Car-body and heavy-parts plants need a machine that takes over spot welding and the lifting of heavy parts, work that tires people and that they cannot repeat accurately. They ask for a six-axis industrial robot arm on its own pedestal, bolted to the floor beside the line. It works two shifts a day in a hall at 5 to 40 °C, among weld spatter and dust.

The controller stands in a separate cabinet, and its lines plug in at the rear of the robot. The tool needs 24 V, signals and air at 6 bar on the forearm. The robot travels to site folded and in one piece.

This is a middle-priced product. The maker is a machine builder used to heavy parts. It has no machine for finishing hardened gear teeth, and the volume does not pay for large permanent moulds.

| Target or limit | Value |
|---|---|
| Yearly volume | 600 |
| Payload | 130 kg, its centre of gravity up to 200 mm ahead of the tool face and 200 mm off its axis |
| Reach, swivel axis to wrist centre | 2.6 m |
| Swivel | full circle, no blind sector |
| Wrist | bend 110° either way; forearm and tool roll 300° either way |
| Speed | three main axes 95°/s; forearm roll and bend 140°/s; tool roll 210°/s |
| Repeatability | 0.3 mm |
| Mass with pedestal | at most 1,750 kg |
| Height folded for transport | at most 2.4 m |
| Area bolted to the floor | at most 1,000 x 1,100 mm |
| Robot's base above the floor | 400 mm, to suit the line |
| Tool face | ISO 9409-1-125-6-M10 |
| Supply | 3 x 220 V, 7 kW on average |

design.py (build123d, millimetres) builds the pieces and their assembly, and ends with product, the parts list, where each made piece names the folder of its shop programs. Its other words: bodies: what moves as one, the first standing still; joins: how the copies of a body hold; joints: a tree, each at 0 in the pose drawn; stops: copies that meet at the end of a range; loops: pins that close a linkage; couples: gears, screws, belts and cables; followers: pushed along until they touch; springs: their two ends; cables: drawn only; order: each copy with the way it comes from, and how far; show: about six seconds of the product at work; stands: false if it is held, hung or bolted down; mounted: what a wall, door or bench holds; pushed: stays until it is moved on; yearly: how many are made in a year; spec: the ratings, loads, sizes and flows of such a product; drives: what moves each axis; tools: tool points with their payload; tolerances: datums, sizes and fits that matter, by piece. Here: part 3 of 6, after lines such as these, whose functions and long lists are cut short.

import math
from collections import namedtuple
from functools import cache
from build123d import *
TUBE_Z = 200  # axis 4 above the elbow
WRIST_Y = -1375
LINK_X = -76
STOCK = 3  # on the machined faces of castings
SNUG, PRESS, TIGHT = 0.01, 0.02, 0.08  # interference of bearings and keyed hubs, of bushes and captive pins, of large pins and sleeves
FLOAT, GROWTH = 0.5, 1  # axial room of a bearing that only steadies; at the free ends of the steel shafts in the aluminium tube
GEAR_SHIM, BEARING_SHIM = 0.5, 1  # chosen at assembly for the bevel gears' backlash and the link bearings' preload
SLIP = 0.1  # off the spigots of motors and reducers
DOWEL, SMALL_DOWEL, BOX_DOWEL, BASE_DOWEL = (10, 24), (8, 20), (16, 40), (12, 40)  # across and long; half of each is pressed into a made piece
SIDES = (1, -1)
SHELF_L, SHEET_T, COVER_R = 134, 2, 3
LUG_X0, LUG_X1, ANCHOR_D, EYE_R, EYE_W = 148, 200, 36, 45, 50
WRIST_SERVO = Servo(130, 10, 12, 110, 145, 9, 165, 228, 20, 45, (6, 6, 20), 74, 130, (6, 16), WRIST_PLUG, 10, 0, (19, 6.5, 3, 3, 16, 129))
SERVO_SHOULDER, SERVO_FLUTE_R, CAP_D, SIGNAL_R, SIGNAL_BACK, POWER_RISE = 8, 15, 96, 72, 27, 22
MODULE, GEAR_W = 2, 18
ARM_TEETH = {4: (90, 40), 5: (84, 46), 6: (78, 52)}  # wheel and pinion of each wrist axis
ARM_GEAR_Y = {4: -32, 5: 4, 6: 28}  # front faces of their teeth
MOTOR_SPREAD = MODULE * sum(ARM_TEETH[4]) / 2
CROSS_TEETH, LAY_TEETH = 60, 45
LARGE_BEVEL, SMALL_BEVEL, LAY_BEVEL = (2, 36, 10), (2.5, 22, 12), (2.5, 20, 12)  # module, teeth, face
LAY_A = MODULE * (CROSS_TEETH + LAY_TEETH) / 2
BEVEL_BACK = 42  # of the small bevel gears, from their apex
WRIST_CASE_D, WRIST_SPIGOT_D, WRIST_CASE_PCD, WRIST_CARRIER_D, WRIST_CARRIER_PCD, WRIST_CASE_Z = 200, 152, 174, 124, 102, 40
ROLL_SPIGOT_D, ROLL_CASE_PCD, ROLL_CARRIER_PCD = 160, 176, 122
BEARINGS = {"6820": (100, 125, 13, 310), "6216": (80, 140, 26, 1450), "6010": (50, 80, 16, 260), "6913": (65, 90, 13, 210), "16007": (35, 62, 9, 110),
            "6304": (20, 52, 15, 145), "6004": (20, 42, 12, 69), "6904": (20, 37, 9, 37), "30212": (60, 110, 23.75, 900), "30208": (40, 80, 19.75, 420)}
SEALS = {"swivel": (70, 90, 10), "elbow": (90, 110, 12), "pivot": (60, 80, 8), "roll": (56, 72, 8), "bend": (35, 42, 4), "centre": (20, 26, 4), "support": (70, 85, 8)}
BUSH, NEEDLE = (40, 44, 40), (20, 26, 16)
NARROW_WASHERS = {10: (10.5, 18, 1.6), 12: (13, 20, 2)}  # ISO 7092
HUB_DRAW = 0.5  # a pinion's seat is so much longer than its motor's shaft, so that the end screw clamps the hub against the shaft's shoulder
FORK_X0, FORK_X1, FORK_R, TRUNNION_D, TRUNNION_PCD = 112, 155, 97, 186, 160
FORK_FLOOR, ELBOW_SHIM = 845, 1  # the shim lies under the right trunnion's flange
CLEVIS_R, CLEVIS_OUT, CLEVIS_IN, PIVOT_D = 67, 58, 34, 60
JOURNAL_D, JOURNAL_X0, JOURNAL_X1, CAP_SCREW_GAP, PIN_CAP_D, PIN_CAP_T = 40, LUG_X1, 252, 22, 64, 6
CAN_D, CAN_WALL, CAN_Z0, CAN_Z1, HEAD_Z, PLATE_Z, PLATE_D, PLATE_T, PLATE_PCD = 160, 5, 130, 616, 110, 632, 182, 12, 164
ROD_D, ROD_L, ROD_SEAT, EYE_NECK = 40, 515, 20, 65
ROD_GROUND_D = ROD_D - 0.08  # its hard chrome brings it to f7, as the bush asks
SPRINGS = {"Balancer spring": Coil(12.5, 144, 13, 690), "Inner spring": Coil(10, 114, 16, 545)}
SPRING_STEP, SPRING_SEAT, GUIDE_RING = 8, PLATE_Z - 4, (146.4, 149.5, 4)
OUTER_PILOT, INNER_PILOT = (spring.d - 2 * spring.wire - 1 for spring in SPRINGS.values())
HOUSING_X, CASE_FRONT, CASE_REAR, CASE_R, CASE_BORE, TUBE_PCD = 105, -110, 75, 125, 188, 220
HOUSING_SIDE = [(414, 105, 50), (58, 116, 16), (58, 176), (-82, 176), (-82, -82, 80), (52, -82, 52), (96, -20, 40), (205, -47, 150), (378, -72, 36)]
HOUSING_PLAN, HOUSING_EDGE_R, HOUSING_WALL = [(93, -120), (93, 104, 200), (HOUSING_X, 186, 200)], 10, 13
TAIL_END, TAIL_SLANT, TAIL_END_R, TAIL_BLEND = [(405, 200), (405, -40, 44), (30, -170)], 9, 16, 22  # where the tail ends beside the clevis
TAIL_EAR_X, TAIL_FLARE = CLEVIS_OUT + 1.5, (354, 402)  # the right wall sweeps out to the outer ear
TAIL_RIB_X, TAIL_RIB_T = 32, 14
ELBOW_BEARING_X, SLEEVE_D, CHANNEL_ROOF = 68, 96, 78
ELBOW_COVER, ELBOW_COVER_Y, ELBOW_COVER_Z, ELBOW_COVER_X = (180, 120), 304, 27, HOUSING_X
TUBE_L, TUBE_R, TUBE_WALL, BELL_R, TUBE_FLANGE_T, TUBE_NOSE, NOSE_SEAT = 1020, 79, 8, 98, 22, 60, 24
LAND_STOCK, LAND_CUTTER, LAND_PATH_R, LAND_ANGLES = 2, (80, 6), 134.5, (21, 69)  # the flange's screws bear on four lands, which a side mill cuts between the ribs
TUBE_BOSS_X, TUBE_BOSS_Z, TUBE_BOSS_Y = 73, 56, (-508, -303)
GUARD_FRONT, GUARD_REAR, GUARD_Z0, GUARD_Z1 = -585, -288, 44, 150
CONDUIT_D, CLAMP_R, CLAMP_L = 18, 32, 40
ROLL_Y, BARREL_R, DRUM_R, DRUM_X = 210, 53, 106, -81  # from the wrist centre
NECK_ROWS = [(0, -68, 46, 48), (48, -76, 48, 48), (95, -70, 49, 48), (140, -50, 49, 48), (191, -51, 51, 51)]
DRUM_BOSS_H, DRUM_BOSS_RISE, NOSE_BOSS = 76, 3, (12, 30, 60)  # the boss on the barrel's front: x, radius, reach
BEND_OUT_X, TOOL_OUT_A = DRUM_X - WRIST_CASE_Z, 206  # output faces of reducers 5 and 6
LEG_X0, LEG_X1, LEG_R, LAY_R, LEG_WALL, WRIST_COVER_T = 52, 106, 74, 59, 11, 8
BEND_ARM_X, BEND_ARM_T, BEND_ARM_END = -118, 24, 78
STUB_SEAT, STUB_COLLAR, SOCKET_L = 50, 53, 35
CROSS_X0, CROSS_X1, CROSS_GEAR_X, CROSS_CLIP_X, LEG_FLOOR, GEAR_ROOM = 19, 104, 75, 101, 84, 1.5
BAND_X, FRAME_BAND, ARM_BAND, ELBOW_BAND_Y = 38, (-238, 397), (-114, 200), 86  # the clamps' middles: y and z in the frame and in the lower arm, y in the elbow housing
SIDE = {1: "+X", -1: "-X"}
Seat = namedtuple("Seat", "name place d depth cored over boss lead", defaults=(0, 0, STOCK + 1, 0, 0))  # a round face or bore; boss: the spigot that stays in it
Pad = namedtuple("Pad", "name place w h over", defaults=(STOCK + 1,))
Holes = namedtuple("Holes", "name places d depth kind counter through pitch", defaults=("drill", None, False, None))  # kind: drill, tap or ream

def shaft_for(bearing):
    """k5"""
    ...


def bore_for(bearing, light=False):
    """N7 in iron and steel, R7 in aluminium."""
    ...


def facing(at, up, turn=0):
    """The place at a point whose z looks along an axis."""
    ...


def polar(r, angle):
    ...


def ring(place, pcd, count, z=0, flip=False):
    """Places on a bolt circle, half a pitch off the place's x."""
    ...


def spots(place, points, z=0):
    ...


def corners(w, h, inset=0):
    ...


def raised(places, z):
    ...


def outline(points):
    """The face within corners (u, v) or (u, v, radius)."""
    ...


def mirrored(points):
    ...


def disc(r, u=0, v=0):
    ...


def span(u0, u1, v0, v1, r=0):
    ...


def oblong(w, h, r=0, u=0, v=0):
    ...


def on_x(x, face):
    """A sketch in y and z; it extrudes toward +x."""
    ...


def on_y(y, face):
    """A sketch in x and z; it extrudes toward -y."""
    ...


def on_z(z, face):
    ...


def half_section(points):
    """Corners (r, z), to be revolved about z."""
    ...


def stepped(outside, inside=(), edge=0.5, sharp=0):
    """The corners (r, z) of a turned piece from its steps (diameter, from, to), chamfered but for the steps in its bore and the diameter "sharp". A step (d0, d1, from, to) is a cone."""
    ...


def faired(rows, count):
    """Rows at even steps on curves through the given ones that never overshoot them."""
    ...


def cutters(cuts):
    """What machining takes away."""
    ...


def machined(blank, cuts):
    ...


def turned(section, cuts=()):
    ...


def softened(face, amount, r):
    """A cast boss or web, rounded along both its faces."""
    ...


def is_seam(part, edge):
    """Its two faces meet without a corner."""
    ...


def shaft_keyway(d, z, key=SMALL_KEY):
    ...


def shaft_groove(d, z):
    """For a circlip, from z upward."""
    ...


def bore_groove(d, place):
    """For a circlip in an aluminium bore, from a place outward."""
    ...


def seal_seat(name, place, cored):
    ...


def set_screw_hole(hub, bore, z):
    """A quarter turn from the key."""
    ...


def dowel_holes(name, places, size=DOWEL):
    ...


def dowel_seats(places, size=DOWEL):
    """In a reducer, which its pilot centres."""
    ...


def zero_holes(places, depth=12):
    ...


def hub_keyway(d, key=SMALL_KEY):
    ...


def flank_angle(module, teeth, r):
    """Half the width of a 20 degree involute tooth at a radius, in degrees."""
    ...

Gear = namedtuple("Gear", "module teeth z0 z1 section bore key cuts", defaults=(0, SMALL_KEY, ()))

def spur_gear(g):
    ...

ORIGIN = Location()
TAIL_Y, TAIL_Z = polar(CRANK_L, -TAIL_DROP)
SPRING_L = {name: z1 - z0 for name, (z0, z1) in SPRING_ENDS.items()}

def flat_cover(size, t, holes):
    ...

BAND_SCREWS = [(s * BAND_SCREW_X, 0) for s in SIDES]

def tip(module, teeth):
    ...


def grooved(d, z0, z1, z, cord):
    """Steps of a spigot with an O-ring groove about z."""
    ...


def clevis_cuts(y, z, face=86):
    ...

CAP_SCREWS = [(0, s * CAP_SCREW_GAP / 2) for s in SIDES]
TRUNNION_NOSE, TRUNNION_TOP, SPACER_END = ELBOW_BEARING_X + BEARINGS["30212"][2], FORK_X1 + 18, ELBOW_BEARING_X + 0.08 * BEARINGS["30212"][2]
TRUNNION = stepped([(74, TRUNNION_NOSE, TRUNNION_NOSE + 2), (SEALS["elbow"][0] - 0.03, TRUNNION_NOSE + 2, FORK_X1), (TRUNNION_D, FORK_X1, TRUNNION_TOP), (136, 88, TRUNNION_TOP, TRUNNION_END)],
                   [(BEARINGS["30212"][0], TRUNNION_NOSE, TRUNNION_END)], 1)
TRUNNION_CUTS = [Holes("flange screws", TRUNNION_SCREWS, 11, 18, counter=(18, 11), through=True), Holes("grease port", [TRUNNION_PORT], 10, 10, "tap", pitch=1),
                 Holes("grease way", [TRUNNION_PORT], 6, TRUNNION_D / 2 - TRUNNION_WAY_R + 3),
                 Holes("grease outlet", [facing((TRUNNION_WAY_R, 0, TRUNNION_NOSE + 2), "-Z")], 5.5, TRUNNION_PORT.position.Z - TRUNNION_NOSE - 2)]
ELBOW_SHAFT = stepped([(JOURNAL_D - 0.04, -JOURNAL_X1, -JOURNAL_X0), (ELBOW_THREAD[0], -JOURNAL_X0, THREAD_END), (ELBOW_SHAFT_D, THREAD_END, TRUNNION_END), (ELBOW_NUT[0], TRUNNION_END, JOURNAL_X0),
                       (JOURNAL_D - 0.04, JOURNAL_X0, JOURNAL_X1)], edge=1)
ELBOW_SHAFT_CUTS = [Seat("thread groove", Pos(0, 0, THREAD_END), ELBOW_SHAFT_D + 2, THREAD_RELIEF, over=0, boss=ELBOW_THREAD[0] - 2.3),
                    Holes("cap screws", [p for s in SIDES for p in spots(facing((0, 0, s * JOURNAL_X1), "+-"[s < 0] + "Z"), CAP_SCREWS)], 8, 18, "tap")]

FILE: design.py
ELBOW_SPACER = stepped([(72, -SPACER_END, 10 - SPACER_END), (82, 10 - SPACER_END, SPACER_END - 10), (72, SPACER_END - 10, SPACER_END)], [(61, -SPACER_END, SPACER_END)], 1)
ANCHOR_CLIP_X = LUG_X0 - 3
ANCHOR_PIN_CUTS = [shaft_groove(ANCHOR_D, ANCHOR_CLIP_X)]
ANCHOR_PIN = stepped([(ANCHOR_D + 2 * PRESS, ANCHOR_CLIP_X - 3, LUG_X1), (JOURNAL_D - 0.04, JOURNAL_X0, JOURNAL_X1), (PIN_CAP_D, JOURNAL_X1, JOURNAL_X1 + 4), (44, JOURNAL_X1 + 4, JOURNAL_X1 + 7)], edge=1)
PIN_CAP = stepped([(PIN_CAP_D, 0, PIN_CAP_T)], edge=1)
PIN_CAP_CUTS = [Holes("screws", spots(Pos(0, 0, PIN_CAP_T), CAP_SCREWS), 9, PIN_CAP_T, through=True)]
CAN_BORE = CAN_D - 2 * CAN_WALL
CAN_HEAD = stepped([(CAN_D - 12, CAN_D, HEAD_Z, HEAD_Z + 6), (CAN_D, HEAD_Z + 6, CAN_Z0), (CAN_BORE - 0.5, CAN_Z0, CAN_Z0 + 6)])
CAN_HEAD_CUTS = [Holes("vent", [facing((50, 0, HEAD_Z), "-Z")], 12, CAN_Z0 + 6 - HEAD_Z, "tap", through=True)]  # the can is greased here, and a screw in it takes the springs' load off the pins
CAN_RING = stepped([(PLATE_D, CAN_Z1 - 8, PLATE_Z)], [(CAN_D + 0.5, CAN_Z1 - 8, CAN_Z1), (CAN_BORE, CAN_Z1, PLATE_Z)])
PLATE_SCREWS = ring(Pos(0, 0, PLATE_Z + PLATE_T), PLATE_PCD, 6)
CAN_RING_CUTS = [Holes("plate screws", raised(PLATE_SCREWS, -PLATE_T), 6, 12, "tap")]
END_PLATE = stepped([(INNER_PILOT, PLATE_Z - 32, SPRING_SEAT - SPRING_STEP), (OUTER_PILOT, SPRING_SEAT - SPRING_STEP, SPRING_SEAT), (CAN_BORE - 0.1, SPRING_SEAT, PLATE_Z), (PLATE_D, PLATE_Z, PLATE_Z + PLATE_T)],
                    [(42, PLATE_Z - 32, PLATE_Z + PLATE_T - BUSH[2]), (BUSH[1], PLATE_Z + PLATE_T - BUSH[2], PLATE_Z + PLATE_T)], 1)
END_PLATE_CUTS = [Holes("screws", PLATE_SCREWS, 6.6, PLATE_T, counter=(11, 2), through=True),
                  Holes("jacking holes", spots(Pos(0, 0, PLATE_Z + PLATE_T), [polar(PLATE_PCD / 2, a) for a in (108, 288)]), 6, PLATE_T, "tap", through=True)]
PISTON_BACK, RING_Z = -22, -18
PISTON = stepped([(CAN_BORE - 2, PISTON_BACK, -SPRING_STEP), (OUTER_PILOT, -SPRING_STEP, 0), (INNER_PILOT, 0, ROD_SEAT + 12)],
                 [(32, PISTON_BACK, 0), (22, 0, ROD_SEAT), (ROD_D + 0.1, ROD_SEAT, ROD_SEAT + 12)], 1)
PISTON_CUTS = [Seat("ring groove", Pos(0, 0, RING_Z + GUIDE_RING[2]), CAN_BORE, GUIDE_RING[2], over=0, boss=GUIDE_RING[0])]
ROD_CUTS = [Holes("ends", [facing((0, 0, 0), "-Z"), Pos(0, 0, ROD_L)], 20, 40, "tap")]
EYE_FACE = Pos(0, 0, EYE_W / 2)
EYE_BORE = Seat("bush seat", EYE_FACE, BUSH[1], EYE_W + 1, 25, over=1, lead=1)
CAN_LUG_CUTS = [EYE_BORE, Holes("side holes", spots(EYE_FACE, [(62, v) for v in (-26, 0, 26)]), 8, 14, "tap")]
EYE_END = facing((EYE_NECK, 0, 0), "+X")
ROD_EYE_CUTS = [EYE_BORE, Pad("rod face", EYE_END, 70, 70), Holes("rod stud", [EYE_END], 20, 28, "tap")]


def can_lug_outline():
    return outline([(HEAD_Z, -EYE_R), (HEAD_Z, EYE_R), (-EYE_R, EYE_R, EYE_R), (-EYE_R, -EYE_R, EYE_R)])


def rod_eye_outline(stock=0):
    neck = [(EYE_NECK, -25), *([(EYE_NECK + stock, -25), (EYE_NECK + stock, 25)] if stock else []), (EYE_NECK, 25)]
    return outline([*neck, (20, EYE_R, 45), (-EYE_R, EYE_R, EYE_R), (-EYE_R, -EYE_R, EYE_R), (20, -EYE_R, 45)])


def make_elbow_trunnion():
    return turned(TRUNNION, TRUNNION_CUTS)


def make_elbow_shim():
    """Chosen from a set of 0.5 to 1.5, so that the fork is as wide as the stack that the nut closes, within 0.05."""
    with BuildPart() as shim:
        with BuildSketch():
            Circle(TRUNNION_D / 2)
            Circle(SEALS["elbow"][0] / 2 + 0.5, mode=Mode.SUBTRACT)
            with PolarLocations(TRUNNION_PCD / 2, 6, 30):
                Circle(5.5, mode=Mode.SUBTRACT)
        extrude(amount=ELBOW_SHIM)
    return shim.part


def make_elbow_shaft():
    return turned(ELBOW_SHAFT, ELBOW_SHAFT_CUTS)


def make_elbow_spacer():
    """Its length is ground to suit the bearings. The cable sleeve holds it in line until the shaft goes in."""
    return turned(ELBOW_SPACER)


def make_anchor_pin():
    return turned(ANCHOR_PIN, ANCHOR_PIN_CUTS)


def make_pin_cap():
    return turned(PIN_CAP, PIN_CAP_CUTS)


def make_can_lug():
    with BuildPart() as lug:
        extrude(can_lug_outline(), EYE_W / 2, both=True)
        add(cutters(CAN_LUG_CUTS), mode=Mode.SUBTRACT)
    return lug.part


def make_rod_eye():
    with BuildPart() as eye:
        extrude(rod_eye_outline(), EYE_W / 2, both=True)
        add(cutters(ROD_EYE_CUTS), mode=Mode.SUBTRACT)
    return eye.part

def plain_tube(d, wall, length):
    with BuildPart() as tube:
        with BuildSketch():
            Circle(d / 2)
            Circle(d / 2 - wall, mode=Mode.SUBTRACT)
        extrude(amount=length)
    return tube.part


def make_can_tube():
    return plain_tube(CAN_D, CAN_WALL, CAN_Z1 - CAN_Z0)


def make_can_head():
    return turned(CAN_HEAD, CAN_HEAD_CUTS)


def make_can_ring():
    return turned(CAN_RING, CAN_RING_CUTS)


def make_end_plate():
    return turned(END_PLATE, END_PLATE_CUTS)


def make_piston():
    return turned(PISTON, PISTON_CUTS)


def make_balancer_rod():
    with BuildPart() as rod:
        extrude(disc(ROD_GROUND_D / 2), ROD_L)
        add(cutters(ROD_CUTS), mode=Mode.SUBTRACT)
    return rod.part


def fitted_spring(name):
    return plain_tube(SPRINGS[name].d, SPRINGS[name].wire, SPRING_L[name])


def make_balancer_spring():
    return fitted_spring("Balancer spring")


def make_inner_spring():
    return fitted_spring("Inner spring")


# ================================================================ elbow housing (origin on the elbow, y to the rear)
ELBOWS = [facing((0, 0, 0), SIDE[s]) for s in SIDES]
MOTOR_SPOTS = {4: (MOTOR_SPREAD, TUBE_Z), 5: (0, TUBE_Z + MOTOR_SPREAD), 6: (-MOTOR_SPREAD, TUBE_Z)}
WRIST_MOTORS = {n: facing((x, CASE_REAR, z), "+Y", 180 * (n == 5)) for n, (x, z) in MOTOR_SPOTS.items()}
CASE_FACE = facing((0, CASE_FRONT, TUBE_Z), "-Y")
REAR_BEARING_Y = ARM_GEAR_Y[6] + GEAR_W + 2
ELBOW_SIDE = facing((ELBOW_COVER_X, ELBOW_COVER_Y, ELBOW_COVER_Z), "+X")
ELBOW_COVER_SCREWS = corners(*ELBOW_COVER, 10)
CASE_PORTS = [facing((s * MOTOR_SPREAD, -52, TUBE_Z), "-Y") * Pos(s * 22, 0, 0) for s in SIDES]
CASE_VENT = facing((-MOTOR_SPREAD - 16, -52, TUBE_Z + 24), "-Y")
ELBOW_CLAMP = facing((0, ELBOW_BAND_Y, CHANNEL_ROOF), "-Z")
AIR_FITTING, WEB_HOLE = facing((104, CASE_REAR - 20, TUBE_Z + 146), "-Y"), (142, TUBE_Z + 96)
JUNCTION, JUNCTION_SCREWS = facing((13 - HOUSING_X, ELBOW_COVER_Y - 4, ELBOW_COVER_Z + 4), "+X"), corners(80, 48)
TUBE_DOWEL = [(TUBE_PCD / 2 * math.cos(math.radians(60)), TUBE_PCD / 2 * math.sin(math.radians(60)))]
HOUSING_CUTS = [
    *(Seat("hub face", p * Pos(0, 0, HOUSING_X), 150, cored=90, over=3) for p in ELBOWS),
    *(Seat("bearing seat", p * Pos(0, 0, HOUSING_X), bore_for("30212", light=True), HOUSING_X - ELBOW_BEARING_X, 88, lead=1) for p in ELBOWS),
    *(Seat("sleeve seat", p * Pos(0, 0, ELBOW_BEARING_X), SLEEVE_D, 18, 88, over=1) for p in ELBOWS),
    *clevis_cuts(TAIL_Y, TAIL_Z, 100),
    Seat("tube face", CASE_FACE, 2 * CASE_R + 8, cored=176),
    Seat("tube pilot", CASE_FACE, CASE_BORE, 36, 180, lead=1),
    Seat("shaft bearing seat", facing((0, REAR_BEARING_Y, TUBE_Z), "-Y"), BEARINGS["6004"][1], BEARINGS["6004"][2] + GROWTH, 30, over=1, lead=0.5),
    *(c for p in WRIST_MOTORS.values() for c in (Pad("motor face", p, 134, 134), Seat("motor pilot", p, WRIST_SERVO.spigot, 22, 102, lead=0.5))),
    Holes("junction screws", [p * Pos(0, 0, -13) * Rot(180, 0, 0) for p in spots(JUNCTION, JUNCTION_SCREWS)], 9, 13, through=True),
    Holes("tube screws", ring(CASE_FACE, TUBE_PCD, 12), 12, 29, "tap"),
    Holes("tube dowel", spots(CASE_FACE, TUBE_DOWEL), 10, 14, "ream"),
    Holes("motor screws", [p for m in WRIST_MOTORS.values() for p in ring(m, WRIST_SERVO.pcd, 4)], 8, 20, "tap", through=True),
    Holes("cover screws", spots(ELBOW_SIDE, ELBOW_COVER_SCREWS), 6, HOUSING_WALL, "tap", through=True),
    Holes("grease ports", [*CASE_PORTS, CASE_VENT], 10, 12, "tap", through=True, pitch=1),
    Holes("harness clamp screws", spots(ELBOW_CLAMP, BAND_SCREWS), 6, 17, "tap"),
    Holes("bracket hole", [facing((0, -76, TUBE_Z + 165), "-Y")], 8, 16, "tap"),
    Holes("air fitting", [AIR_FITTING], 16, 18, "tap", through=True, pitch=1.5)]


def notch(inset=0):
    """Where the wrist motors' leads come out."""
    return span(14 + inset, 82 - inset, 368 + inset, 440 - inset, 12 - inset)


@cache
def elbow_housing_room():
    """Gear room."""
    with BuildPart() as room:
        revolve(outline([(0, CASE_FRONT - 10), (90, CASE_FRONT - 10), (90, CASE_FRONT + 22), (98, CASE_FRONT + 38, 10), (98, 55, 6), (34, 55, 4), (30, REAR_BEARING_Y), (17, REAR_BEARING_Y),
                         (17, 69), (0, 69)]).moved(Pos(0, 0, TUBE_Z)), Axis((0, 0, TUBE_Z), (0, 1, 0)))
        for n, (x, z) in MOTOR_SPOTS.items():
            extrude(on_y(CASE_REAR + 10, disc(51, x, z)), CASE_REAR + 50)
            extrude(on_y(54.5, disc(57, x, z)), 40)
    return room.part


def housing_plan(wall=0):
    left, (y0, y1) = [(x - wall, *rest) for x, *rest in HOUSING_PLAN], (y + wall / 3 for y in TAIL_FLARE)
    right = [*((-x, *rest) for x, *rest in left), (wall - HOUSING_X, y0, 18), (LINK_X - TAIL_EAR_X + wall, y1, 24)]
    return outline([(right[-1][0], 600), *right[::-1], *left, (left[-1][0], 600)])


def beside_clevis():
    """What is open to the left of the clevis; the tail's end leans forward toward the inner ear and blends into it."""
    x = LINK_X + TAIL_EAR_X
    with BuildPart(mode=Mode.PRIVATE) as room:
        extrude(on_x(x, outline([*TAIL_END, (600, TAIL_END[-1][1]), (600, TAIL_END[0][1])])), 200, dir=(*polar(1, TAIL_SLANT), 0))
        fillet(room.edges().group_by(Axis.X)[0].filter_by(lambda e: e.center().Y < 450 and -160 < e.center().Z < 190), TAIL_BLEND)
    return room.part


def elbow_housing_body():
    """Hub, tail and clevis in one outline."""
    eye = [(TAIL_Y - 50, TAIL_Z - CLEVIS_R, 62), (TAIL_Y + CLEVIS_R, TAIL_Z - CLEVIS_R, 66), (TAIL_Y + CLEVIS_R, TAIL_Z + 42, 90)]
    with BuildPart(mode=Mode.PRIVATE) as body:
        extrude(on_x(-150, outline([*HOUSING_SIDE, *eye])), 300)
        extrude(housing_plan(), 200, both=True, mode=Mode.INTERSECT)
        add(beside_clevis(), mode=Mode.SUBTRACT)
        fillet(body.faces().sort_by(Axis.X)[-1].edges().filter_by(lambda e: e.center().Y > 370 and e.center().Z < 60), TAIL_END_R)
        fillet(body.edges().filter_by(lambda e: e.center().Z < 175 and not is_seam(body.part, e)), HOUSING_EDGE_R)
    return body.part


def junction_room():
    """Under the black cover."""
    with BuildPart(mode=Mode.PRIVATE) as room:
        extrude(on_x(-150, outline([(100, -7, 12), (207, -34, 40), (352, -53, 40), (411, -29, 26), (424, 4, 10), (460, 4, 6), (398, 92, 20), (100, 101, 12)])), 300)
        extrude(housing_plan(HOUSING_WALL), 200, both=True, mode=Mode.INTERSECT)
        fillet(room.edges().filter_by(lambda e: not is_seam(room.part, e)), 4)
        extrude(on_x(LINK_X + CLEVIS_IN + HOUSING_WALL, outline([(290, -57), (377, -44, 30), (420, 8, 20), (470, 8), (470, -70)])), -100, mode=Mode.SUBTRACT)  # wall of the link's slot
        add(Pos(-HOUSING_WALL - 4, -HOUSING_WALL, 0.7 * HOUSING_WALL) * beside_clevis(), mode=Mode.SUBTRACT)
    return room.part


@cache
def elbow_housing_casting():
    with BuildPart() as housing:
        add(elbow_housing_body())
        revolve(outline([(0, CASE_FRONT - STOCK), (CASE_R, CASE_FRONT - STOCK), (CASE_R, CASE_FRONT + 32, 6), (110, CASE_FRONT + 50, 20), (110, CASE_REAR - 4, 6), (25, CASE_REAR - 4, 2), (22, CASE_REAR + 1, 2),
                         (0, CASE_REAR + 1)]).moved(Pos(0, 0, TUBE_Z)),
                Axis((0, 0, TUBE_Z), (0, 1, 0)))
        fillet(housing.edges(Select.NEW), 8)
        for n, (x, z) in MOTOR_SPOTS.items():
            revolve(outline([(0, -52), (52, -52, 10), (62, -20, 20), (66, 56), (0, 56)]).moved(Pos(x, 0, z)), Axis((x, 0, z), (0, 1, 0)))
            fillet(housing.edges(Select.NEW).filter_by(lambda e: e.center().Y < 54), 4 if x else 8)
            extrude(on_y(CASE_REAR + STOCK, oblong(128, 128, 10, x, z)), 20 + STOCK)
        rib = outline([(40, 90), (366, 90), (338, 130, 40), (40, 232)])
        add([softened(on_x(x, rib), TAIL_RIB_T, 5) for x in (TAIL_RIB_X, -TAIL_RIB_X - TAIL_RIB_T)])  # they tie the tail to the gear case
        fillet(housing.edges(Select.NEW), 5)
        extrude(on_x(0, disc(68)), HOUSING_X + 2, both=True)
        extrude(on_x(LINK_X - CLEVIS_IN, outline([(300, -160), (300, -68), (385, -56, 20), (TAIL_Y - 30, TAIL_Z + 68, 30), (TAIL_Y + 34, TAIL_Z + 68, 10), (420, 78, 30), (400, 130), (600, 130), (600, -160)])), 2 * CLEVIS_IN, mode=Mode.SUBTRACT)
        add(softened(on_y(CASE_REAR - 2, outline(mirrored([(165, TUBE_Z + 40), (162, TUBE_Z + 125, 20), (126, TUBE_Z + 178, 20)]))), 18, 4))  # web between the motors
        extrude(on_y(CASE_REAR, disc(12, *WEB_HOLE) + span(WEB_HOLE[0], 170, WEB_HOLE[1] - 2.5, WEB_HOLE[1] + 2.5)), 22, mode=Mode.SUBTRACT)  # the tool's lines pass here
        add(softened(on_y(-30, oblong(70, 110, 10, 0, TUBE_Z + 140)), 46, 6))  # lifting boss
        add(elbow_housing_room(), mode=Mode.SUBTRACT)
        extrude(on_x(-52, outline([(-100, -100), (150, -100), (150, CHANNEL_ROOF, 10), (-20, CHANNEL_ROOF), (-100, 62)])), 104, mode=Mode.SUBTRACT)  # the harness passes round the sleeve
        add(junction_room(), mode=Mode.SUBTRACT)
        extrude(on_x(80, oblong(ELBOW_COVER[0] - 42, ELBOW_COVER[1] - 20, 18, ELBOW_COVER_Y, ELBOW_COVER_Z)), 40, mode=Mode.SUBTRACT)
        extrude(on_z(30, notch()), 100, mode=Mode.SUBTRACT)
        extrude(on_x(-120, disc(44)), 240, mode=Mode.SUBTRACT)
        extrude(on_x(-150, disc(26, TAIL_Y, TAIL_Z)), 160, mode=Mode.SUBTRACT)
    return housing.part


def make_elbow_housing():
    return machined(elbow_housing_casting(), HOUSING_CUTS)


def make_elbow_cover():
    return flat_cover(ELBOW_COVER, SHEET_T, {7: ELBOW_COVER_SCREWS})


CABLE_SLEEVE = stepped([(SLEEVE_D + TIGHT, -66, 66)], [(84, -66, 66)], 1)


def make_cable_sleeve():
    return turned(CABLE_SLEEVE)


# ================================================================ arm tube (origin in its rear face) and its shafts
TUBE_FRONT = facing((0, -TUBE_L, 0), "-Y")
TUBE_FLANGE = facing((0, -TUBE_FLANGE_T, 0), "-Y")
NOSE_SHOULDER = facing((0, TUBE_NOSE - NOSE_SEAT, 0), "+Y")
TUBE_BOSSES = {z: [facing((s * TUBE_BOSS_X, y, z), SIDE[s]) for s in SIDES for y in TUBE_BOSS_Y] for z in (TUBE_BOSS_Z, -TUBE_BOSS_Z)}
TUBE_CUTS = [
    Seat("flange face", facing((0, 8, 0), "+Y"), 2 * CASE_R + 8, 8, boss=CASE_BORE - 0.12, lead=1),
    Seat("nose end", facing((0, TUBE_NOSE, 0), "+Y"), 112, cored=56),
    Seat("shaft bearing seat", facing((0, TUBE_NOSE, 0), "+Y"), bore_for("6010", light=True), NOSE_SEAT, 62, lead=0.5),
    bore_groove(BEARINGS["6010"][1], NOSE_SHOULDER * Pos(0, 0, BEARINGS["6010"][2])),
    seal_seat("roll", NOSE_SHOULDER, 62),
    Seat("reducer face", TUBE_FRONT, 2 * BELL_R + 8, cored=146),
    Seat("reducer pilot", TUBE_FRONT, ROLL_SPIGOT_D, 48, 150, lead=1),
    Holes("flange screws", ring(TUBE_FLANGE, TUBE_PCD, 12), 13.5, TUBE_FLANGE_T, through=True),
    Holes("dowel", spots(TUBE_FLANGE, TUBE_DOWEL), 10.2, TUBE_FLANGE_T, through=True),  # the spigot centres it, the dowel only clocks it
    Holes("reducer screws", ring(TUBE_FRONT, ROLL_CASE_PCD, 12), 8, 20, "tap"),
    Holes("boss holes", [p for row in TUBE_BOSSES.values() for p in row], 6, 12, "tap"),
    zero_holes([Pos(0, 34 - TUBE_L, BELL_R)], 10)]


def tube_room():
    bore = TUBE_R - TUBE_WALL
    return [(0, -TUBE_L - 60), (76, -TUBE_L - 60), (76, -TUBE_L + 46), (86, -TUBE_L + 60, 8), (86, -TUBE_L + 112, 10), (bore, -TUBE_L + 136, 10), (bore, -40, 20), (32, 0, 15), (32, TUBE_NOSE + 60), (0, TUBE_NOSE + 60)]


@cache
def tube_body():
    with BuildPart() as tube:
        revolve(outline([(0, -TUBE_L - STOCK), (BELL_R, -TUBE_L - STOCK), (BELL_R, -TUBE_L + 124, 8), (TUBE_R, -TUBE_L + 140, 10), (TUBE_R, -TUBE_FLANGE_T - 60, 150), (92, -TUBE_FLANGE_T - LAND_STOCK, 3),
                         (CASE_R, -TUBE_FLANGE_T - LAND_STOCK, 1), (CASE_R, STOCK), (CASE_BORE / 2 + STOCK, STOCK), (CASE_BORE / 2 + STOCK, 8), (54, 10, 8), (50, TUBE_NOSE + STOCK), (0, TUBE_NOSE + STOCK)]), Axis.Y)
        rib = outline([(70, -TUBE_FLANGE_T + 2), (CASE_R - 9, -TUBE_FLANGE_T + 2), (TUBE_R - 3, -230), (70, -230)])
        for k in range(4):
            extrude(rib.rotate(Axis.Y, 90 * k), 7, both=True)
            fillet(tube.edges(Select.NEW), 4)
        for p in TUBE_BOSSES[TUBE_BOSS_Z] + TUBE_BOSSES[-TUBE_BOSS_Z]:
            extrude(p * disc(11), -56, taper=-6)
            fillet(tube.edges(Select.NEW), 6)
    return tube.part


@cache
def tube_casting():
    with BuildPart() as tube:
        add(tube_body())
        revolve(outline(tube_room()), Axis.Y, mode=Mode.SUBTRACT)
    return tube.part


def make_arm_tube():
    (d, width), (first, last) = LAND_CUTTER, LAND_ANGLES
    with BuildPart() as tube:
        add(machined(tube_casting(), TUBE_CUTS))
        with BuildSketch(Plane(TUBE_FLANGE)):
            with PolarLocations(0, 4):
                SlotArc(Edge.make_circle(LAND_PATH_R, start_angle=first, end_angle=last), d)
        extrude(amount=width, mode=Mode.SUBTRACT)
    return tube.part


CLAMP = facing((0, GUARD_FRONT + CLAMP_L / 2 + 4, GUARD_Z1 - SHEET_T), "+Z")
CLAMP_CUTS = [Holes("screws", spots(ORIGIN, [(s * 20, 0) for s in SIDES]), 6, 14, "tap")]
TOOL_JUNCTION, TOOL_JUNCTION_SIZE = facing((-5, GUARD_REAR - 24, GUARD_Z1 - SHEET_T), "+Z"), (70, 40, 26)
GUARD_FITTING = facing((TUBE_BOSS_X + SHEET_T, -360, 125), "+X")
GUARD_CUTS = [Holes("tube screws", raised(TUBE_BOSSES[TUBE_BOSS_Z], SHEET_T), 6.6, SHEET_T), Holes("air fitting", [GUARD_FITTING], 16.4, SHEET_T),
              Holes("clamp screws", [place * Pos(0, 0, SHEET_T) * p for place in (CLAMP, TOOL_JUNCTION) for p in CLAMP_CUTS[0].places], 6.6, SHEET_T)]


def make_dress_guard():
    """A hood over the tube, open at both ends."""
    x, t = TUBE_BOSS_X, SHEET_T
    with BuildPart() as guard:
        extrude(on_y(GUARD_REAR, outline(mirrored([(x + t, GUARD_Z0), (x + t, GUARD_Z1, 2 * t)])[::-1] + mirrored([(x, GUARD_Z0), (x, GUARD_Z1 - t, t)]))), GUARD_REAR - GUARD_FRONT)
        add(cutters(GUARD_CUTS), mode=Mode.SUBTRACT)
    return guard.part


# The roll shaft is located in the tube's nose and floats in its reducer. The bend shaft's nose runs in a spaced pair of bearings in the wrist body, and the centre shaft in a ball and
# a needle bearing in that nose, so that both bevel gears stay within 0.06 of their place at peak torque; the rear ends of both float. Held so at both ends, the centre shaft
# first whirls at about 2800 rpm
NOSE_Y = CASE_FRONT + TUBE_NOSE
# Three lip seals close the gear room toward the forearm, each ahead of all bearings and keyways: in the tube's nose, in the roll shaft's end and in the bend shaft's end.
STUB_SEAL = STUB_SEAT - SEALS["bend"][2] - FLOAT
ROLL_STUB = stepped([(SEALS["roll"][0], -STUB_COLLAR, 0), (shaft_for("6010"), 0, STUB_SEAT)],
                    [(45.2, -STUB_COLLAR, SOCKET_L - STUB_COLLAR), (38, SOCKET_L - STUB_COLLAR, STUB_SEAL), (SEALS["bend"][1], STUB_SEAL, STUB_SEAT)])
ROLL_STUB_KEY = 29
ROLL_STUB_Y = (WRIST_Y + ROLL_Y + 90 + GROWTH, NOSE_Y - NOSE_SEAT)
NOSE_CLIP_Y = ROLL_STUB_Y[1] + BEARINGS["6010"][2]
ROLL_TUBE_Y = ROLL_STUB_Y[0] + STUB_COLLAR - SOCKET_L
ROLL_TUBE = (45, 3.5, ROLL_STUB_Y[1] - STUB_COLLAR + SOCKET_L - ROLL_TUBE_Y)
BEND_BEARING_Y, LARGE_BEVEL_BACK, NEEDLE_Y, BEND_NOSE_END, BEND_TUBE_BORE, BEND_SOCKET = 105, 76, 116, 250, 24, 30.1
NOSE_GEAR_SEAT, NOSE_BEARING_END = 45, BEVEL_BACK + BEARINGS["6904"][2]
BEND_CLIP_Y = ROLL_Y - 4 - SLIP
SPACER_Y = (BEND_BEARING_Y + BEARINGS["6010"][2], BEND_CLIP_Y - BEARINGS["6010"][2])
BEND_NOSE = stepped([(NOSE_GEAR_SEAT + SNUG, BEVEL_BACK, LARGE_BEVEL_BACK), (56, LARGE_BEVEL_BACK, BEND_BEARING_Y), (shaft_for("6010"), BEND_BEARING_Y, 213), (36, 213, BEND_NOSE_END)],
                    [(bore_for("6904"), BEVEL_BACK, NOSE_BEARING_END), (31, NOSE_BEARING_END, NOSE_BEARING_END + 2), (27, NOSE_BEARING_END + 2, NEEDLE_Y), (NEEDLE[1] - PRESS, NEEDLE_Y, NEEDLE_Y + NEEDLE[2]),
                     (BEND_TUBE_BORE, NEEDLE_Y + NEEDLE[2], BEND_NOSE_END - SOCKET_L), (BEND_SOCKET, BEND_NOSE_END - SOCKET_L, BEND_NOSE_END)])
BEND_NOSE_KEY = LARGE_BEVEL_BACK - 11
BEND_NOSE_CUTS = [shaft_keyway(NOSE_GEAR_SEAT, BEND_NOSE_KEY), shaft_groove(50, BEND_CLIP_Y)]
BEARING_SPACER = stepped([(58, *SPACER_Y)], [(50.2, *SPACER_Y)])
BEND_WHEEL_BOSS, BEND_TAIL_KEY, BEND_TAIL_L = 4, -17, 84
BEND_TAIL_Y, TAIL_SEAL = ARM_GEAR_Y[5] + GEAR_W + BEND_WHEEL_BOSS - BEARINGS["6004"][2], -GROWTH - SEALS["centre"][2] - FLOAT
BEND_TAIL = stepped([(34.5, -BEND_TAIL_L, -48), (34.5, shaft_for("16007"), -48, -46), (shaft_for("16007"), -46, -GROWTH)],
                    [(BEND_SOCKET, -BEND_TAIL_L, SOCKET_L - BEND_TAIL_L), (BEND_TUBE_BORE, SOCKET_L - BEND_TAIL_L, TAIL_SEAL), (SEALS["centre"][1], TAIL_SEAL, -GROWTH)])
BEND_TUBE_Y = WRIST_Y + BEND_NOSE_END - SOCKET_L
BEND_TUBE = (30, (30 - BEND_TUBE_BORE) / 2, BEND_TAIL_Y - BEND_TAIL_L + SOCKET_L - BEND_TUBE_Y)
CENTRE_SHAFT_D, CENTRE_SHAFT_Y, PINION_SEAT = 20, WRIST_Y + 18, WRIST_SERVO.reach - SERVO_SHOULDER + HUB_DRAW
CENTRE_SHAFT_L = REAR_BEARING_Y + BEARINGS["6004"][2] - CENTRE_SHAFT_Y
CENTRE_KEYS = (12, ARM_GEAR_Y[6] + GEAR_W / 2 - CENTRE_SHAFT_Y)
CENTRE_SHAFT_CUTS = [*(shaft_keyway(CENTRE_SHAFT_D, z) for z in CENTRE_KEYS), Holes("end screw", [Pos(0, 0, CENTRE_SHAFT_L)], *WRIST_SERVO.tap, "tap")]


def arm_wheel(n, hub, bore, front, recess=None, back=0):
    """A wheel with a recess (diameter, depth) for the next shaft's bearing has a set screw."""
    top, (d, w) = GEAR_W + back, recess or (0, 0)
    return Gear(MODULE, ARM_TEETH[n][0], 0, GEAR_W, stepped([(hub, -front, 0), (tip(MODULE, ARM_TEETH[n][0]), 0, GEAR_W), *([(max(hub, round(d) + 12), GEAR_W, top)] if back else [])],
                                                             [(bore, -front, top - w), (d, top - w, top)] if recess else [(bore, -front, top)], sharp=tip(MODULE, ARM_TEETH[n][0])),
                bore, cuts=[set_screw_hole(hub, bore, -9)] if recess else [])


def arm_pinion(n):
    top = CASE_REAR - SERVO_SHOULDER - ARM_GEAR_Y[n]
    inside = [(28, -1, top - PINION_SEAT), (WRIST_SERVO.shaft, top - PINION_SEAT, top)]
    return Gear(MODULE, ARM_TEETH[n][1], -1, GEAR_W + 1, stepped([(tip(MODULE, ARM_TEETH[n][1]), -1, GEAR_W + 1), (40, GEAR_W + 1, top)], inside), WRIST_SERVO.shaft)


ARM_WHEELS = {4: arm_wheel(4, 64, BEARINGS["6010"][0], ARM_GEAR_Y[4] - NOSE_CLIP_Y, (BEARINGS["16007"][1], BEARINGS["16007"][2] + GROWTH)),
              5: arm_wheel(5, 46, BEARINGS["16007"][0], ARM_GEAR_Y[5] - ARM_GEAR_Y[4] - GEAR_W, (bore_for("6004"), BEARINGS["6004"][2]), BEND_WHEEL_BOSS),
              6: arm_wheel(6, 29, CENTRE_SHAFT_D, ARM_GEAR_Y[6] - ARM_GEAR_Y[5] - GEAR_W - BEND_WHEEL_BOSS, back=2)}
ARM_PINIONS = {n: arm_pinion(n) for n in ARM_TEETH}


def make_roll_stub():
    return turned(ROLL_STUB, [shaft_keyway(50, ROLL_STUB_KEY)])


def make_roll_tube():
    return plain_tube(*ROLL_TUBE)


def make_bend_nose():
    return turned(BEND_NOSE, BEND_NOSE_CUTS)


def make_bearing_spacer():
    """It rides on the bend shaft's nose between the inner rings; the rear outer ring passes the bevel gears' thrust to the roll reducer's carrier."""
    return turned(BEARING_SPACER)


def make_bend_tail():
    return turned(BEND_TAIL, [shaft_keyway(35, BEND_TAIL_KEY)])


def make_bend_tube():
    return plain_tube(*BEND_TUBE)


def make_centre_shaft():
    with BuildPart() as shaft:
        extrude(disc(CENTRE_SHAFT_D / 2), CENTRE_SHAFT_L)
        add(cutters(CENTRE_SHAFT_CUTS), mode=Mode.SUBTRACT)
    return shaft.part


def make_roll_wheel():
    return spur_gear(ARM_WHEELS[4])


def make_bend_wheel():
    return spur_gear(ARM_WHEELS[5])


def make_centre_wheel():
    return spur_gear(ARM_WHEELS[6])


def make_roll_pinion():
    return spur_gear(ARM_PINIONS[4])


def make_bend_pinion():
    return spur_gear(ARM_PINIONS[5])


def make_centre_pinion():
    return spur_gear(ARM_PINIONS[6])


# ================================================================ wrist (origin on the wrist centre)
ROLL_OUT = facing((0, ROLL_Y, 0), "-Y")
BEND_OUT = facing((BEND_OUT_X, 0, 0), "-X")
TOOL_OUT = facing((0, -TOOL_OUT_A, 0), "-Y")
ROLL_CASE_Z = CASE_FRONT - TUBE_L - WRIST_Y - ROLL_Y
ROLL_CASE_SCREWS = ring(Pos(0, 0, -8), ROLL_CASE_PCD, 12)
ROLL_CARRIER_CUTS = [Holes("wrist screws", ring(ORIGIN, ROLL_CARRIER_PCD, 12), 10, 24, "tap")]
# At 17 kN a screw the case holds 2660 N m by friction, and at 30 kN the output 2750; axis 5 peaks at 1940.
CASE_POINTS = [polar(WRIST_CASE_PCD / 2, 30 + 60 * k + s * 10) for k in range(6) for s in SIDES]
WRIST_CASE_SCREWS = spots(ORIGIN, CASE_POINTS, 16 - WRIST_CASE_Z)
OUTPUT_SCREWS = ring(ORIGIN, WRIST_CARRIER_PCD, 12)
ROLL_DOWEL, CASE_DOWEL, OUTPUT_DOWEL = Pos(ROLL_CARRIER_PCD / 2, 0), Pos(-WRIST_CASE_PCD / 2, 0, -WRIST_CASE_Z), Pos(34, 0)
WRIST_CARRIER_CUTS = [Holes("output screws", OUTPUT_SCREWS, 10, 23, "tap")]
INPUT_SHOULDER = TOOL_OUT_A - LAY_A - BEVEL_BACK
INPUT_KEY = -INPUT_SHOULDER - 12


def make_roll_reducer_case():
    return turned(stepped([*grooved(ROLL_SPIGOT_D, -80, -ROLL_CASE_Z, -50, 2), (2 * BELL_R - 2, -ROLL_CASE_Z, -8)], [(144.2, -80, -8)]),
                  [Holes("screws", ROLL_CASE_SCREWS, 9, ROLL_CASE_Z - 8, counter=(14, 9))])


def make_roll_reducer_carrier():
    return turned(stepped([(144, -78, 0), (BEARINGS["6010"][1] - SLIP, 0, 4)], [(68.2, -78, -62), (76.2, -62, -48), (68.2, -48, -40), (66, -40, 4)]),
                  [*ROLL_CARRIER_CUTS, dowel_seats([ROLL_DOWEL])])


def make_roll_reducer_input():
    """It has its own bearings in the carrier; the roll shaft's stub slides in it."""
    with BuildPart() as sleeve:
        revolve(half_section(stepped([(68, -90, -62 + SLIP), (76, -62 + SLIP, -48 - SLIP), (68, -48 - SLIP, -42)], [(50.04, -90, -42)])), Axis.Z)
        extrude(hub_keyway(50), -100, mode=Mode.SUBTRACT)
    return sleeve.part


def make_roll_seal():
    return turned([(70.4, -8), (81, -8), (81, -6), (78, -1), (70.4, -1)])


def make_wrist_reducer_case():
    return turned(stepped([*grooved(WRIST_SPIGOT_D, -56, -WRIST_CASE_Z, -49, 2), (WRIST_CASE_D, -WRIST_CASE_Z, 16 - WRIST_CASE_Z), (158, 16 - WRIST_CASE_Z, -4)], [(WRIST_CARRIER_D + SLIP, -56, -4)]),
                  [Holes("screws", WRIST_CASE_SCREWS, 9, 16), dowel_seats([CASE_DOWEL * Rot(180, 0, 0)], SMALL_DOWEL)])


def make_wrist_reducer_carrier():
    return turned(stepped([(WRIST_CARRIER_D - SLIP, -55, 0)], [(30.2, -55, -12), (0, -12, 0)]), [*WRIST_CARRIER_CUTS, dowel_seats([OUTPUT_DOWEL], SMALL_DOWEL)])


def make_wrist_reducer_input():
    return turned(stepped([(20 + SNUG, -INPUT_SHOULDER - 23, -INPUT_SHOULDER), (30, -INPUT_SHOULDER, -13)]), [shaft_keyway(20, INPUT_KEY)])


Mitre = namedtuple("Mitre", "module teeth face bore hub seat dish", defaults=(0,))  # seat: the shoulder behind its shim, from the apex; dish: room in its front for the small gears
SHAFT_MITRE, INPUT_MITRE = Mitre(*LARGE_BEVEL, NOSE_GEAR_SEAT, 58, LARGE_BEVEL_BACK, 3), Mitre(*LARGE_BEVEL, 20, 50, -BEND_OUT_X - INPUT_SHOULDER, 3)
# At the peak torque of axis 6 the roots of its two pairs see 540 MPa at most, and their flanks 1200; at rated torque and 15 rpm the 6904 behind the first lasts 12,000 hours.
SMALL_MITRE, LAY_MITRE = Mitre(*SMALL_BEVEL, 20, 32, BEVEL_BACK), Mitre(*LAY_BEVEL, 20, 32, BEVEL_BACK)


def mitre_screw(m):
    return set_screw_hole(m.hub, m.bore, m.seat - 6)

def mitre_gear(m):
    """A straight bevel gear of 45 degrees; its apex is the origin, its hub lies toward +z, a tooth on +x."""
    module, teeth, face, bore, hub, back = *m[:5], m.seat - GEAR_SHIM
    cone, step = module * teeth / 2 * math.sqrt(2), 360 / teeth
    def point(along, height):
        return Vector(cone + height, 0, cone - height) * (along / cone / math.sqrt(2))
    def gap(along):
        heights = (-1.25 * module, -0.2 * module, 1.2 * module)
        widths = [math.radians(180 / (teeth * math.sqrt(2)) - flank_angle(module, teeth * math.sqrt(2), cone + h)) * (cone + h) + 0.04 for h in heights]
        return [point(along, h) + Vector(0, s * w * along / cone, 0) for s in SIDES for h, w in list(zip(heights, widths))[::s]]
    heel, toe = cone, cone - face
    rim = [point(toe, -1.6 * module) + Vector(-m.dish, 0, m.dish), point(toe, module), point(heel, module), point(heel, -2 * module)]
    a, b = gap(toe - 1), gap(heel + 1)
    cut = Solid(Shell([Face(Wire.make_polygon(points)) for points in (a, b, *((a[k - 1], a[k], b[k], b[k - 1]) for k in range(len(a))))]))
    with BuildPart() as gear:
        revolve(half_section([(bore / 2, rim[0].Z), *((p.X, p.Z) for p in rim), (hub / 2, rim[3].Z), (hub / 2, back - 1), (bore / 2 + 2, back - 1), (bore / 2 + 2, back), (bore / 2 + 0.5, back), (bore / 2, back - 0.5)]), Axis.Z)
        extrude(hub_keyway(bore), back + 1, mode=Mode.SUBTRACT)
        add([*cutters([mitre_screw(m)]), *(cut.rotate(Axis.Z, step * (k + 0.5)) for k in range(teeth))], mode=Mode.SUBTRACT)
    return gear.part


TRUNNION_X0, SUPPORT_X, TRUNNION_X1, CARTRIDGE_SHOULDER = 54, 64, 81, BEVEL_BACK - 4
SUPPORT_CLIP_X = SUPPORT_X + BEARINGS["6913"][2]
SEAL_SLEEVE = stepped([(SEALS["support"][0], TRUNNION_X0, SUPPORT_X)], [(shaft_for("6913") - PRESS, TRUNNION_X0, SUPPORT_X)])
WRIST_FLANGE_T, LAND_Y = 18, BEND_BEARING_Y - 6
WRIST_SCREWS = ring(ROLL_OUT, ROLL_CARRIER_PCD, 12, WRIST_FLANGE_T)
WRIST_PORTS = [facing((NOSE_BOSS[0], 0, s * (BARREL_R + 0.5)), up) for s, up in ((-1, "-Z"), (1, "+Z"))]
HAND_PORTS = [facing((12, 7 - LAY_A, s * 41), up) for s, up in ((-1, "-Z"), (1, "+Z"))]
LEG_PORTS = [facing(((LEG_FLOOR + LEG_X1) / 2, 0, s * (LEG_R + 0.5)), up) for s, up in ((-1, "-Z"), (1, "+Z"))]  # of the spur gears' pocket


def cartridge_cuts(y, top):
    """A cross shaft's two bearings lie between this bore's shoulder and its circlip; the bevel gear goes on from inside."""
    return [Seat("cartridge bore", facing((top, y, 0), "+X"), bore_for("6304", light=True), top - BEVEL_BACK, 44, lead=0.5),
            bore_groove(BEARINGS["6304"][1], facing((CROSS_GEAR_X, y, 0), "+X"))]


def case_cuts(place):
    """Where a wrist reducer's case is bolted on."""
    face = place * Pos(0, 0, -WRIST_CASE_Z)
    return [Seat("reducer face", face, 2 * DRUM_R + 6, cored=140), Seat("reducer pilot", face, WRIST_SPIGOT_D, 18, 60, lead=1),
            Holes("reducer screws", spots(face, CASE_POINTS), 8, 16, "tap"), dowel_holes("reducer dowel", [place * CASE_DOWEL], SMALL_DOWEL)]


WRIST_BODY_CUTS = [
    Seat("roll face", facing((0, ROLL_Y, 0), "+Y"), 156, cored=70),
    Seat("shaft bearing seat", facing((0, ROLL_Y, 0), "+Y"), bore_for("6010", light=True), ROLL_Y - BEND_BEARING_Y, 72, lead=0.5),
    Seat("gear way", facing((0, BEND_BEARING_Y, 0), "+Y"), 76.5, BEND_BEARING_Y - LAND_Y + 2, 72, over=1),
    Seat("screw face", ROLL_OUT * Pos(0, 0, WRIST_FLANGE_T), 156, boss=ROLL_CARRIER_PCD - NARROW_WASHERS[10][1] - 1),
    *case_cuts(BEND_OUT),
    Seat("trunnion end", facing((TRUNNION_X1, 0, 0), "+X"), 80, cored=40),
    Seat("trunnion", facing((TRUNNION_X1, 0, 0), "+X"), 2 * BARREL_R + 4, TRUNNION_X1 - TRUNNION_X0, boss=shaft_for("6913"), lead=0.5),
    *cartridge_cuts(0, TRUNNION_X1),
    Holes("roll screws", WRIST_SCREWS, 11, WRIST_FLANGE_T, through=True),
    dowel_holes("roll dowel", [ROLL_OUT * ROLL_DOWEL * Rot(180, 0, 0)]),
    Holes("grease ports", WRIST_PORTS, 10, 15, "tap", through=True, pitch=1),
    Holes("gauge holes", spots(facing((DRUM_X + 24, -DRUM_R - DRUM_BOSS_RISE, 0), "-Y"), [(0, s * 7) for s in SIDES]), 4, 8, "tap"),
    zero_holes([Pos(0, ROLL_Y - WRIST_FLANGE_T / 2, 73), facing((DRUM_X + 7, DRUM_R, 0), "+Y")], 10)]


def neck_section(y, x0, x1, h):
    """An ellipse."""
    arcs = [Edge.make_ellipse((x1 - x0) / 2, h, start_angle=a, end_angle=a + 30) for a in range(0, 360, 30)]
    return on_y(y, Pos((x0 + x1) / 2, 0) * Face(Wire(arcs)))


def drum_boss():
    """On the drum's front; the zeroing gauge of axis 5 is screwed to it."""
    r = DRUM_R + DRUM_BOSS_RISE
    with BuildPart(mode=Mode.PRIVATE) as boss:
        revolve(outline([(DRUM_X + 9, 0), (DRUM_X + 9, r, 6), (-44, r, 14), (-27, 90, 12), (-27, 0)]), Axis.X)
        extrude(on_x(-100, span(-150, -20, -DRUM_BOSS_H / 2, DRUM_BOSS_H / 2)), 100, mode=Mode.INTERSECT)
        fillet(boss.faces().filter_by(Axis.Z).edges().filter_by(lambda e: e.center().Y < -21), 5)
    return boss.part


@cache
def wrist_body_casting():
    x, r, reach = NOSE_BOSS
    with BuildPart() as body:
        revolve(outline([(DRUM_X - STOCK, 0), (DRUM_X - STOCK, -DRUM_R), (DRUM_X + 10, -DRUM_R), (-50, 1 - DRUM_R, 22), (-28, -BARREL_R, 12), (LEG_X0 - 2, -BARREL_R, 4), (LEG_X0 - 2, -36), (TRUNNION_X1 + STOCK, -35.5),
                         (TRUNNION_X1 + STOCK, 0)]), Axis.X)
        loft([neck_section(*row) for row in faired(NECK_ROWS, 20)])
        fillet(body.edges(Select.NEW), 12)
        add(drum_boss())
        fillet(body.edges(Select.NEW), 5)
        revolve(outline([(0, -20), (r + 1, -20), (r - 1, -reach, 6), (0, -reach)]).moved(Pos(x, 0)), Axis((x, 0, 0), (0, 1, 0)))
        fillet(body.edges(Select.NEW), 4)
        revolve(outline([(0, ROLL_Y - WRIST_FLANGE_T - 2), (73, ROLL_Y - WRIST_FLANGE_T - 2), (73, ROLL_Y + STOCK), (0, ROLL_Y + STOCK)]), Axis.Y)
        extrude([port * disc(11) for port in WRIST_PORTS], -10)
        revolve(outline([(-100, 0), (-100, 73), (DRUM_X + 15, 73), (DRUM_X + 15, 46), (-50, 41), (CARTRIDGE_SHOULDER, 41, 6), (CARTRIDGE_SHOULDER, 23), (100, 23), (100, 0)]), Axis.X, mode=Mode.SUBTRACT)
        revolve(outline([(0, 0), (36, 0), (36, 22), (41, 29), (41, LAND_Y - 5), (36.5, LAND_Y), (36.5, ROLL_Y + 10), (0, ROLL_Y + 10)]), Axis.Y, mode=Mode.SUBTRACT)  # 3.5 clear of the bevel gears
    return body.part


def make_wrist_body():
    return machined(wrist_body_casting(), WRIST_BODY_CUTS)


def make_seal_sleeve():
    """A hard track for the lip seal of axis 5, on the aluminium trunnion."""
    return turned(SEAL_SLEEVE)


def leg_outline(inset=0):
    """Two lobes, round the bend axis and round the lay shaft, with a hollow waist between them."""
    r0, r1, waist = LEG_R - inset, LAY_R - inset, 30 + inset
    u = ((r1 + waist) ** 2 - (r0 + waist) ** 2 - LAY_A ** 2) / (2 * LAY_A)
    centre, lay = Vector(u, math.sqrt((r0 + waist) ** 2 - u * u)), Vector(-LAY_A, 0)
    a, b = centre * (r0 / (r0 + waist)), lay + (centre - lay) * (r1 / (r1 + waist))
    middle = centre + ((a + b) / 2 - centre).normalized() * waist
    a2, b2, middle2 = (Vector(p.X, -p.Y) for p in (a, b, middle))
    return Face(Wire([Edge.make_three_point_arc(*points) for points in ((a2, (r0, 0), a), (a, middle, b), (b, (-LAY_A - r1, 0), b2), (b2, middle2, a2))]))


LEG_FACE = facing((LEG_X1, 0, 0), "+X")
WRIST_COVER_SCREWS = [*(polar(LEG_R - LEG_WALL / 2, a) for a in (0, 55, 110, -55, -110)), *((u - LAY_A, v) for u, v in (polar(LAY_R - LEG_WALL / 2, a) for a in (90, 150, -90, -150)))]
ARM_PAD = facing((BEND_ARM_X, 0, 0), "-X")
# The bend arm passes the torque of axis 5 to the housing by friction; its dowels only locate it. At 44 kN a screw the joint holds 2400 N m; axis 5 peaks at 1940
BEND_ARM_SCREWS = [(u, s * v) for u in (-124, -150) for v in (32, 55) for s in SIDES]
BEND_ARM_DOWELS = [(-137, s * 43.5) for s in SIDES]
# y, from x, to x, half height, corner radius
HAND_ROWS = [(WRIST_CASE_Z - TOOL_OUT_A - STOCK, -100, 100, 100, 98), (-153, -101, 100, 98, 94), (-133, -106, 98, 80, 66), (-112, -102, 92, 56, 40)]
BEND_HOUSING_CUTS = [
    *case_cuts(TOOL_OUT),
    Pad("cover face", LEG_FACE * Pos(-45, 0), 270, 170),
    *(Seat("gear pocket", LEG_FACE * Pos(y, 0), tip(MODULE, teeth) + 2 * GEAR_ROOM, LEG_X1 - LEG_FLOOR, cored, over=1) for y, teeth, cored in ((0, CROSS_TEETH, 76), (-LAY_A, LAY_TEETH, 44))),
    Seat("bearing seat", facing((LEG_FLOOR, 0, 0), "+X"), bore_for("6913", light=True), LEG_FLOOR - SUPPORT_X, 76, over=1, lead=0.5),
    bore_groove(BEARINGS["6913"][1], facing((SUPPORT_CLIP_X, 0, 0), "+X")),
    seal_seat("support", facing((SUPPORT_X, 0, 0), "+X"), 76),
    *cartridge_cuts(-LAY_A, LEG_FLOOR),
    Pad("arm face", ARM_PAD * Pos(-138, 0), 76, 140),
    Holes("cover screws", spots(LEG_FACE, WRIST_COVER_SCREWS), 5, 12, "tap"),
    Holes("grease ports", HAND_PORTS + LEG_PORTS, 10, 16, "tap", through=True, pitch=1),
    Holes("arm screws", spots(ARM_PAD, BEND_ARM_SCREWS), 12, 24, "tap"),
    Holes("arm dowels", spots(ARM_PAD, BEND_ARM_DOWELS), 10, 14, "ream"),
    zero_holes([Pos(0, WRIST_CASE_Z - TOOL_OUT_A + 7, 100)], 10)]
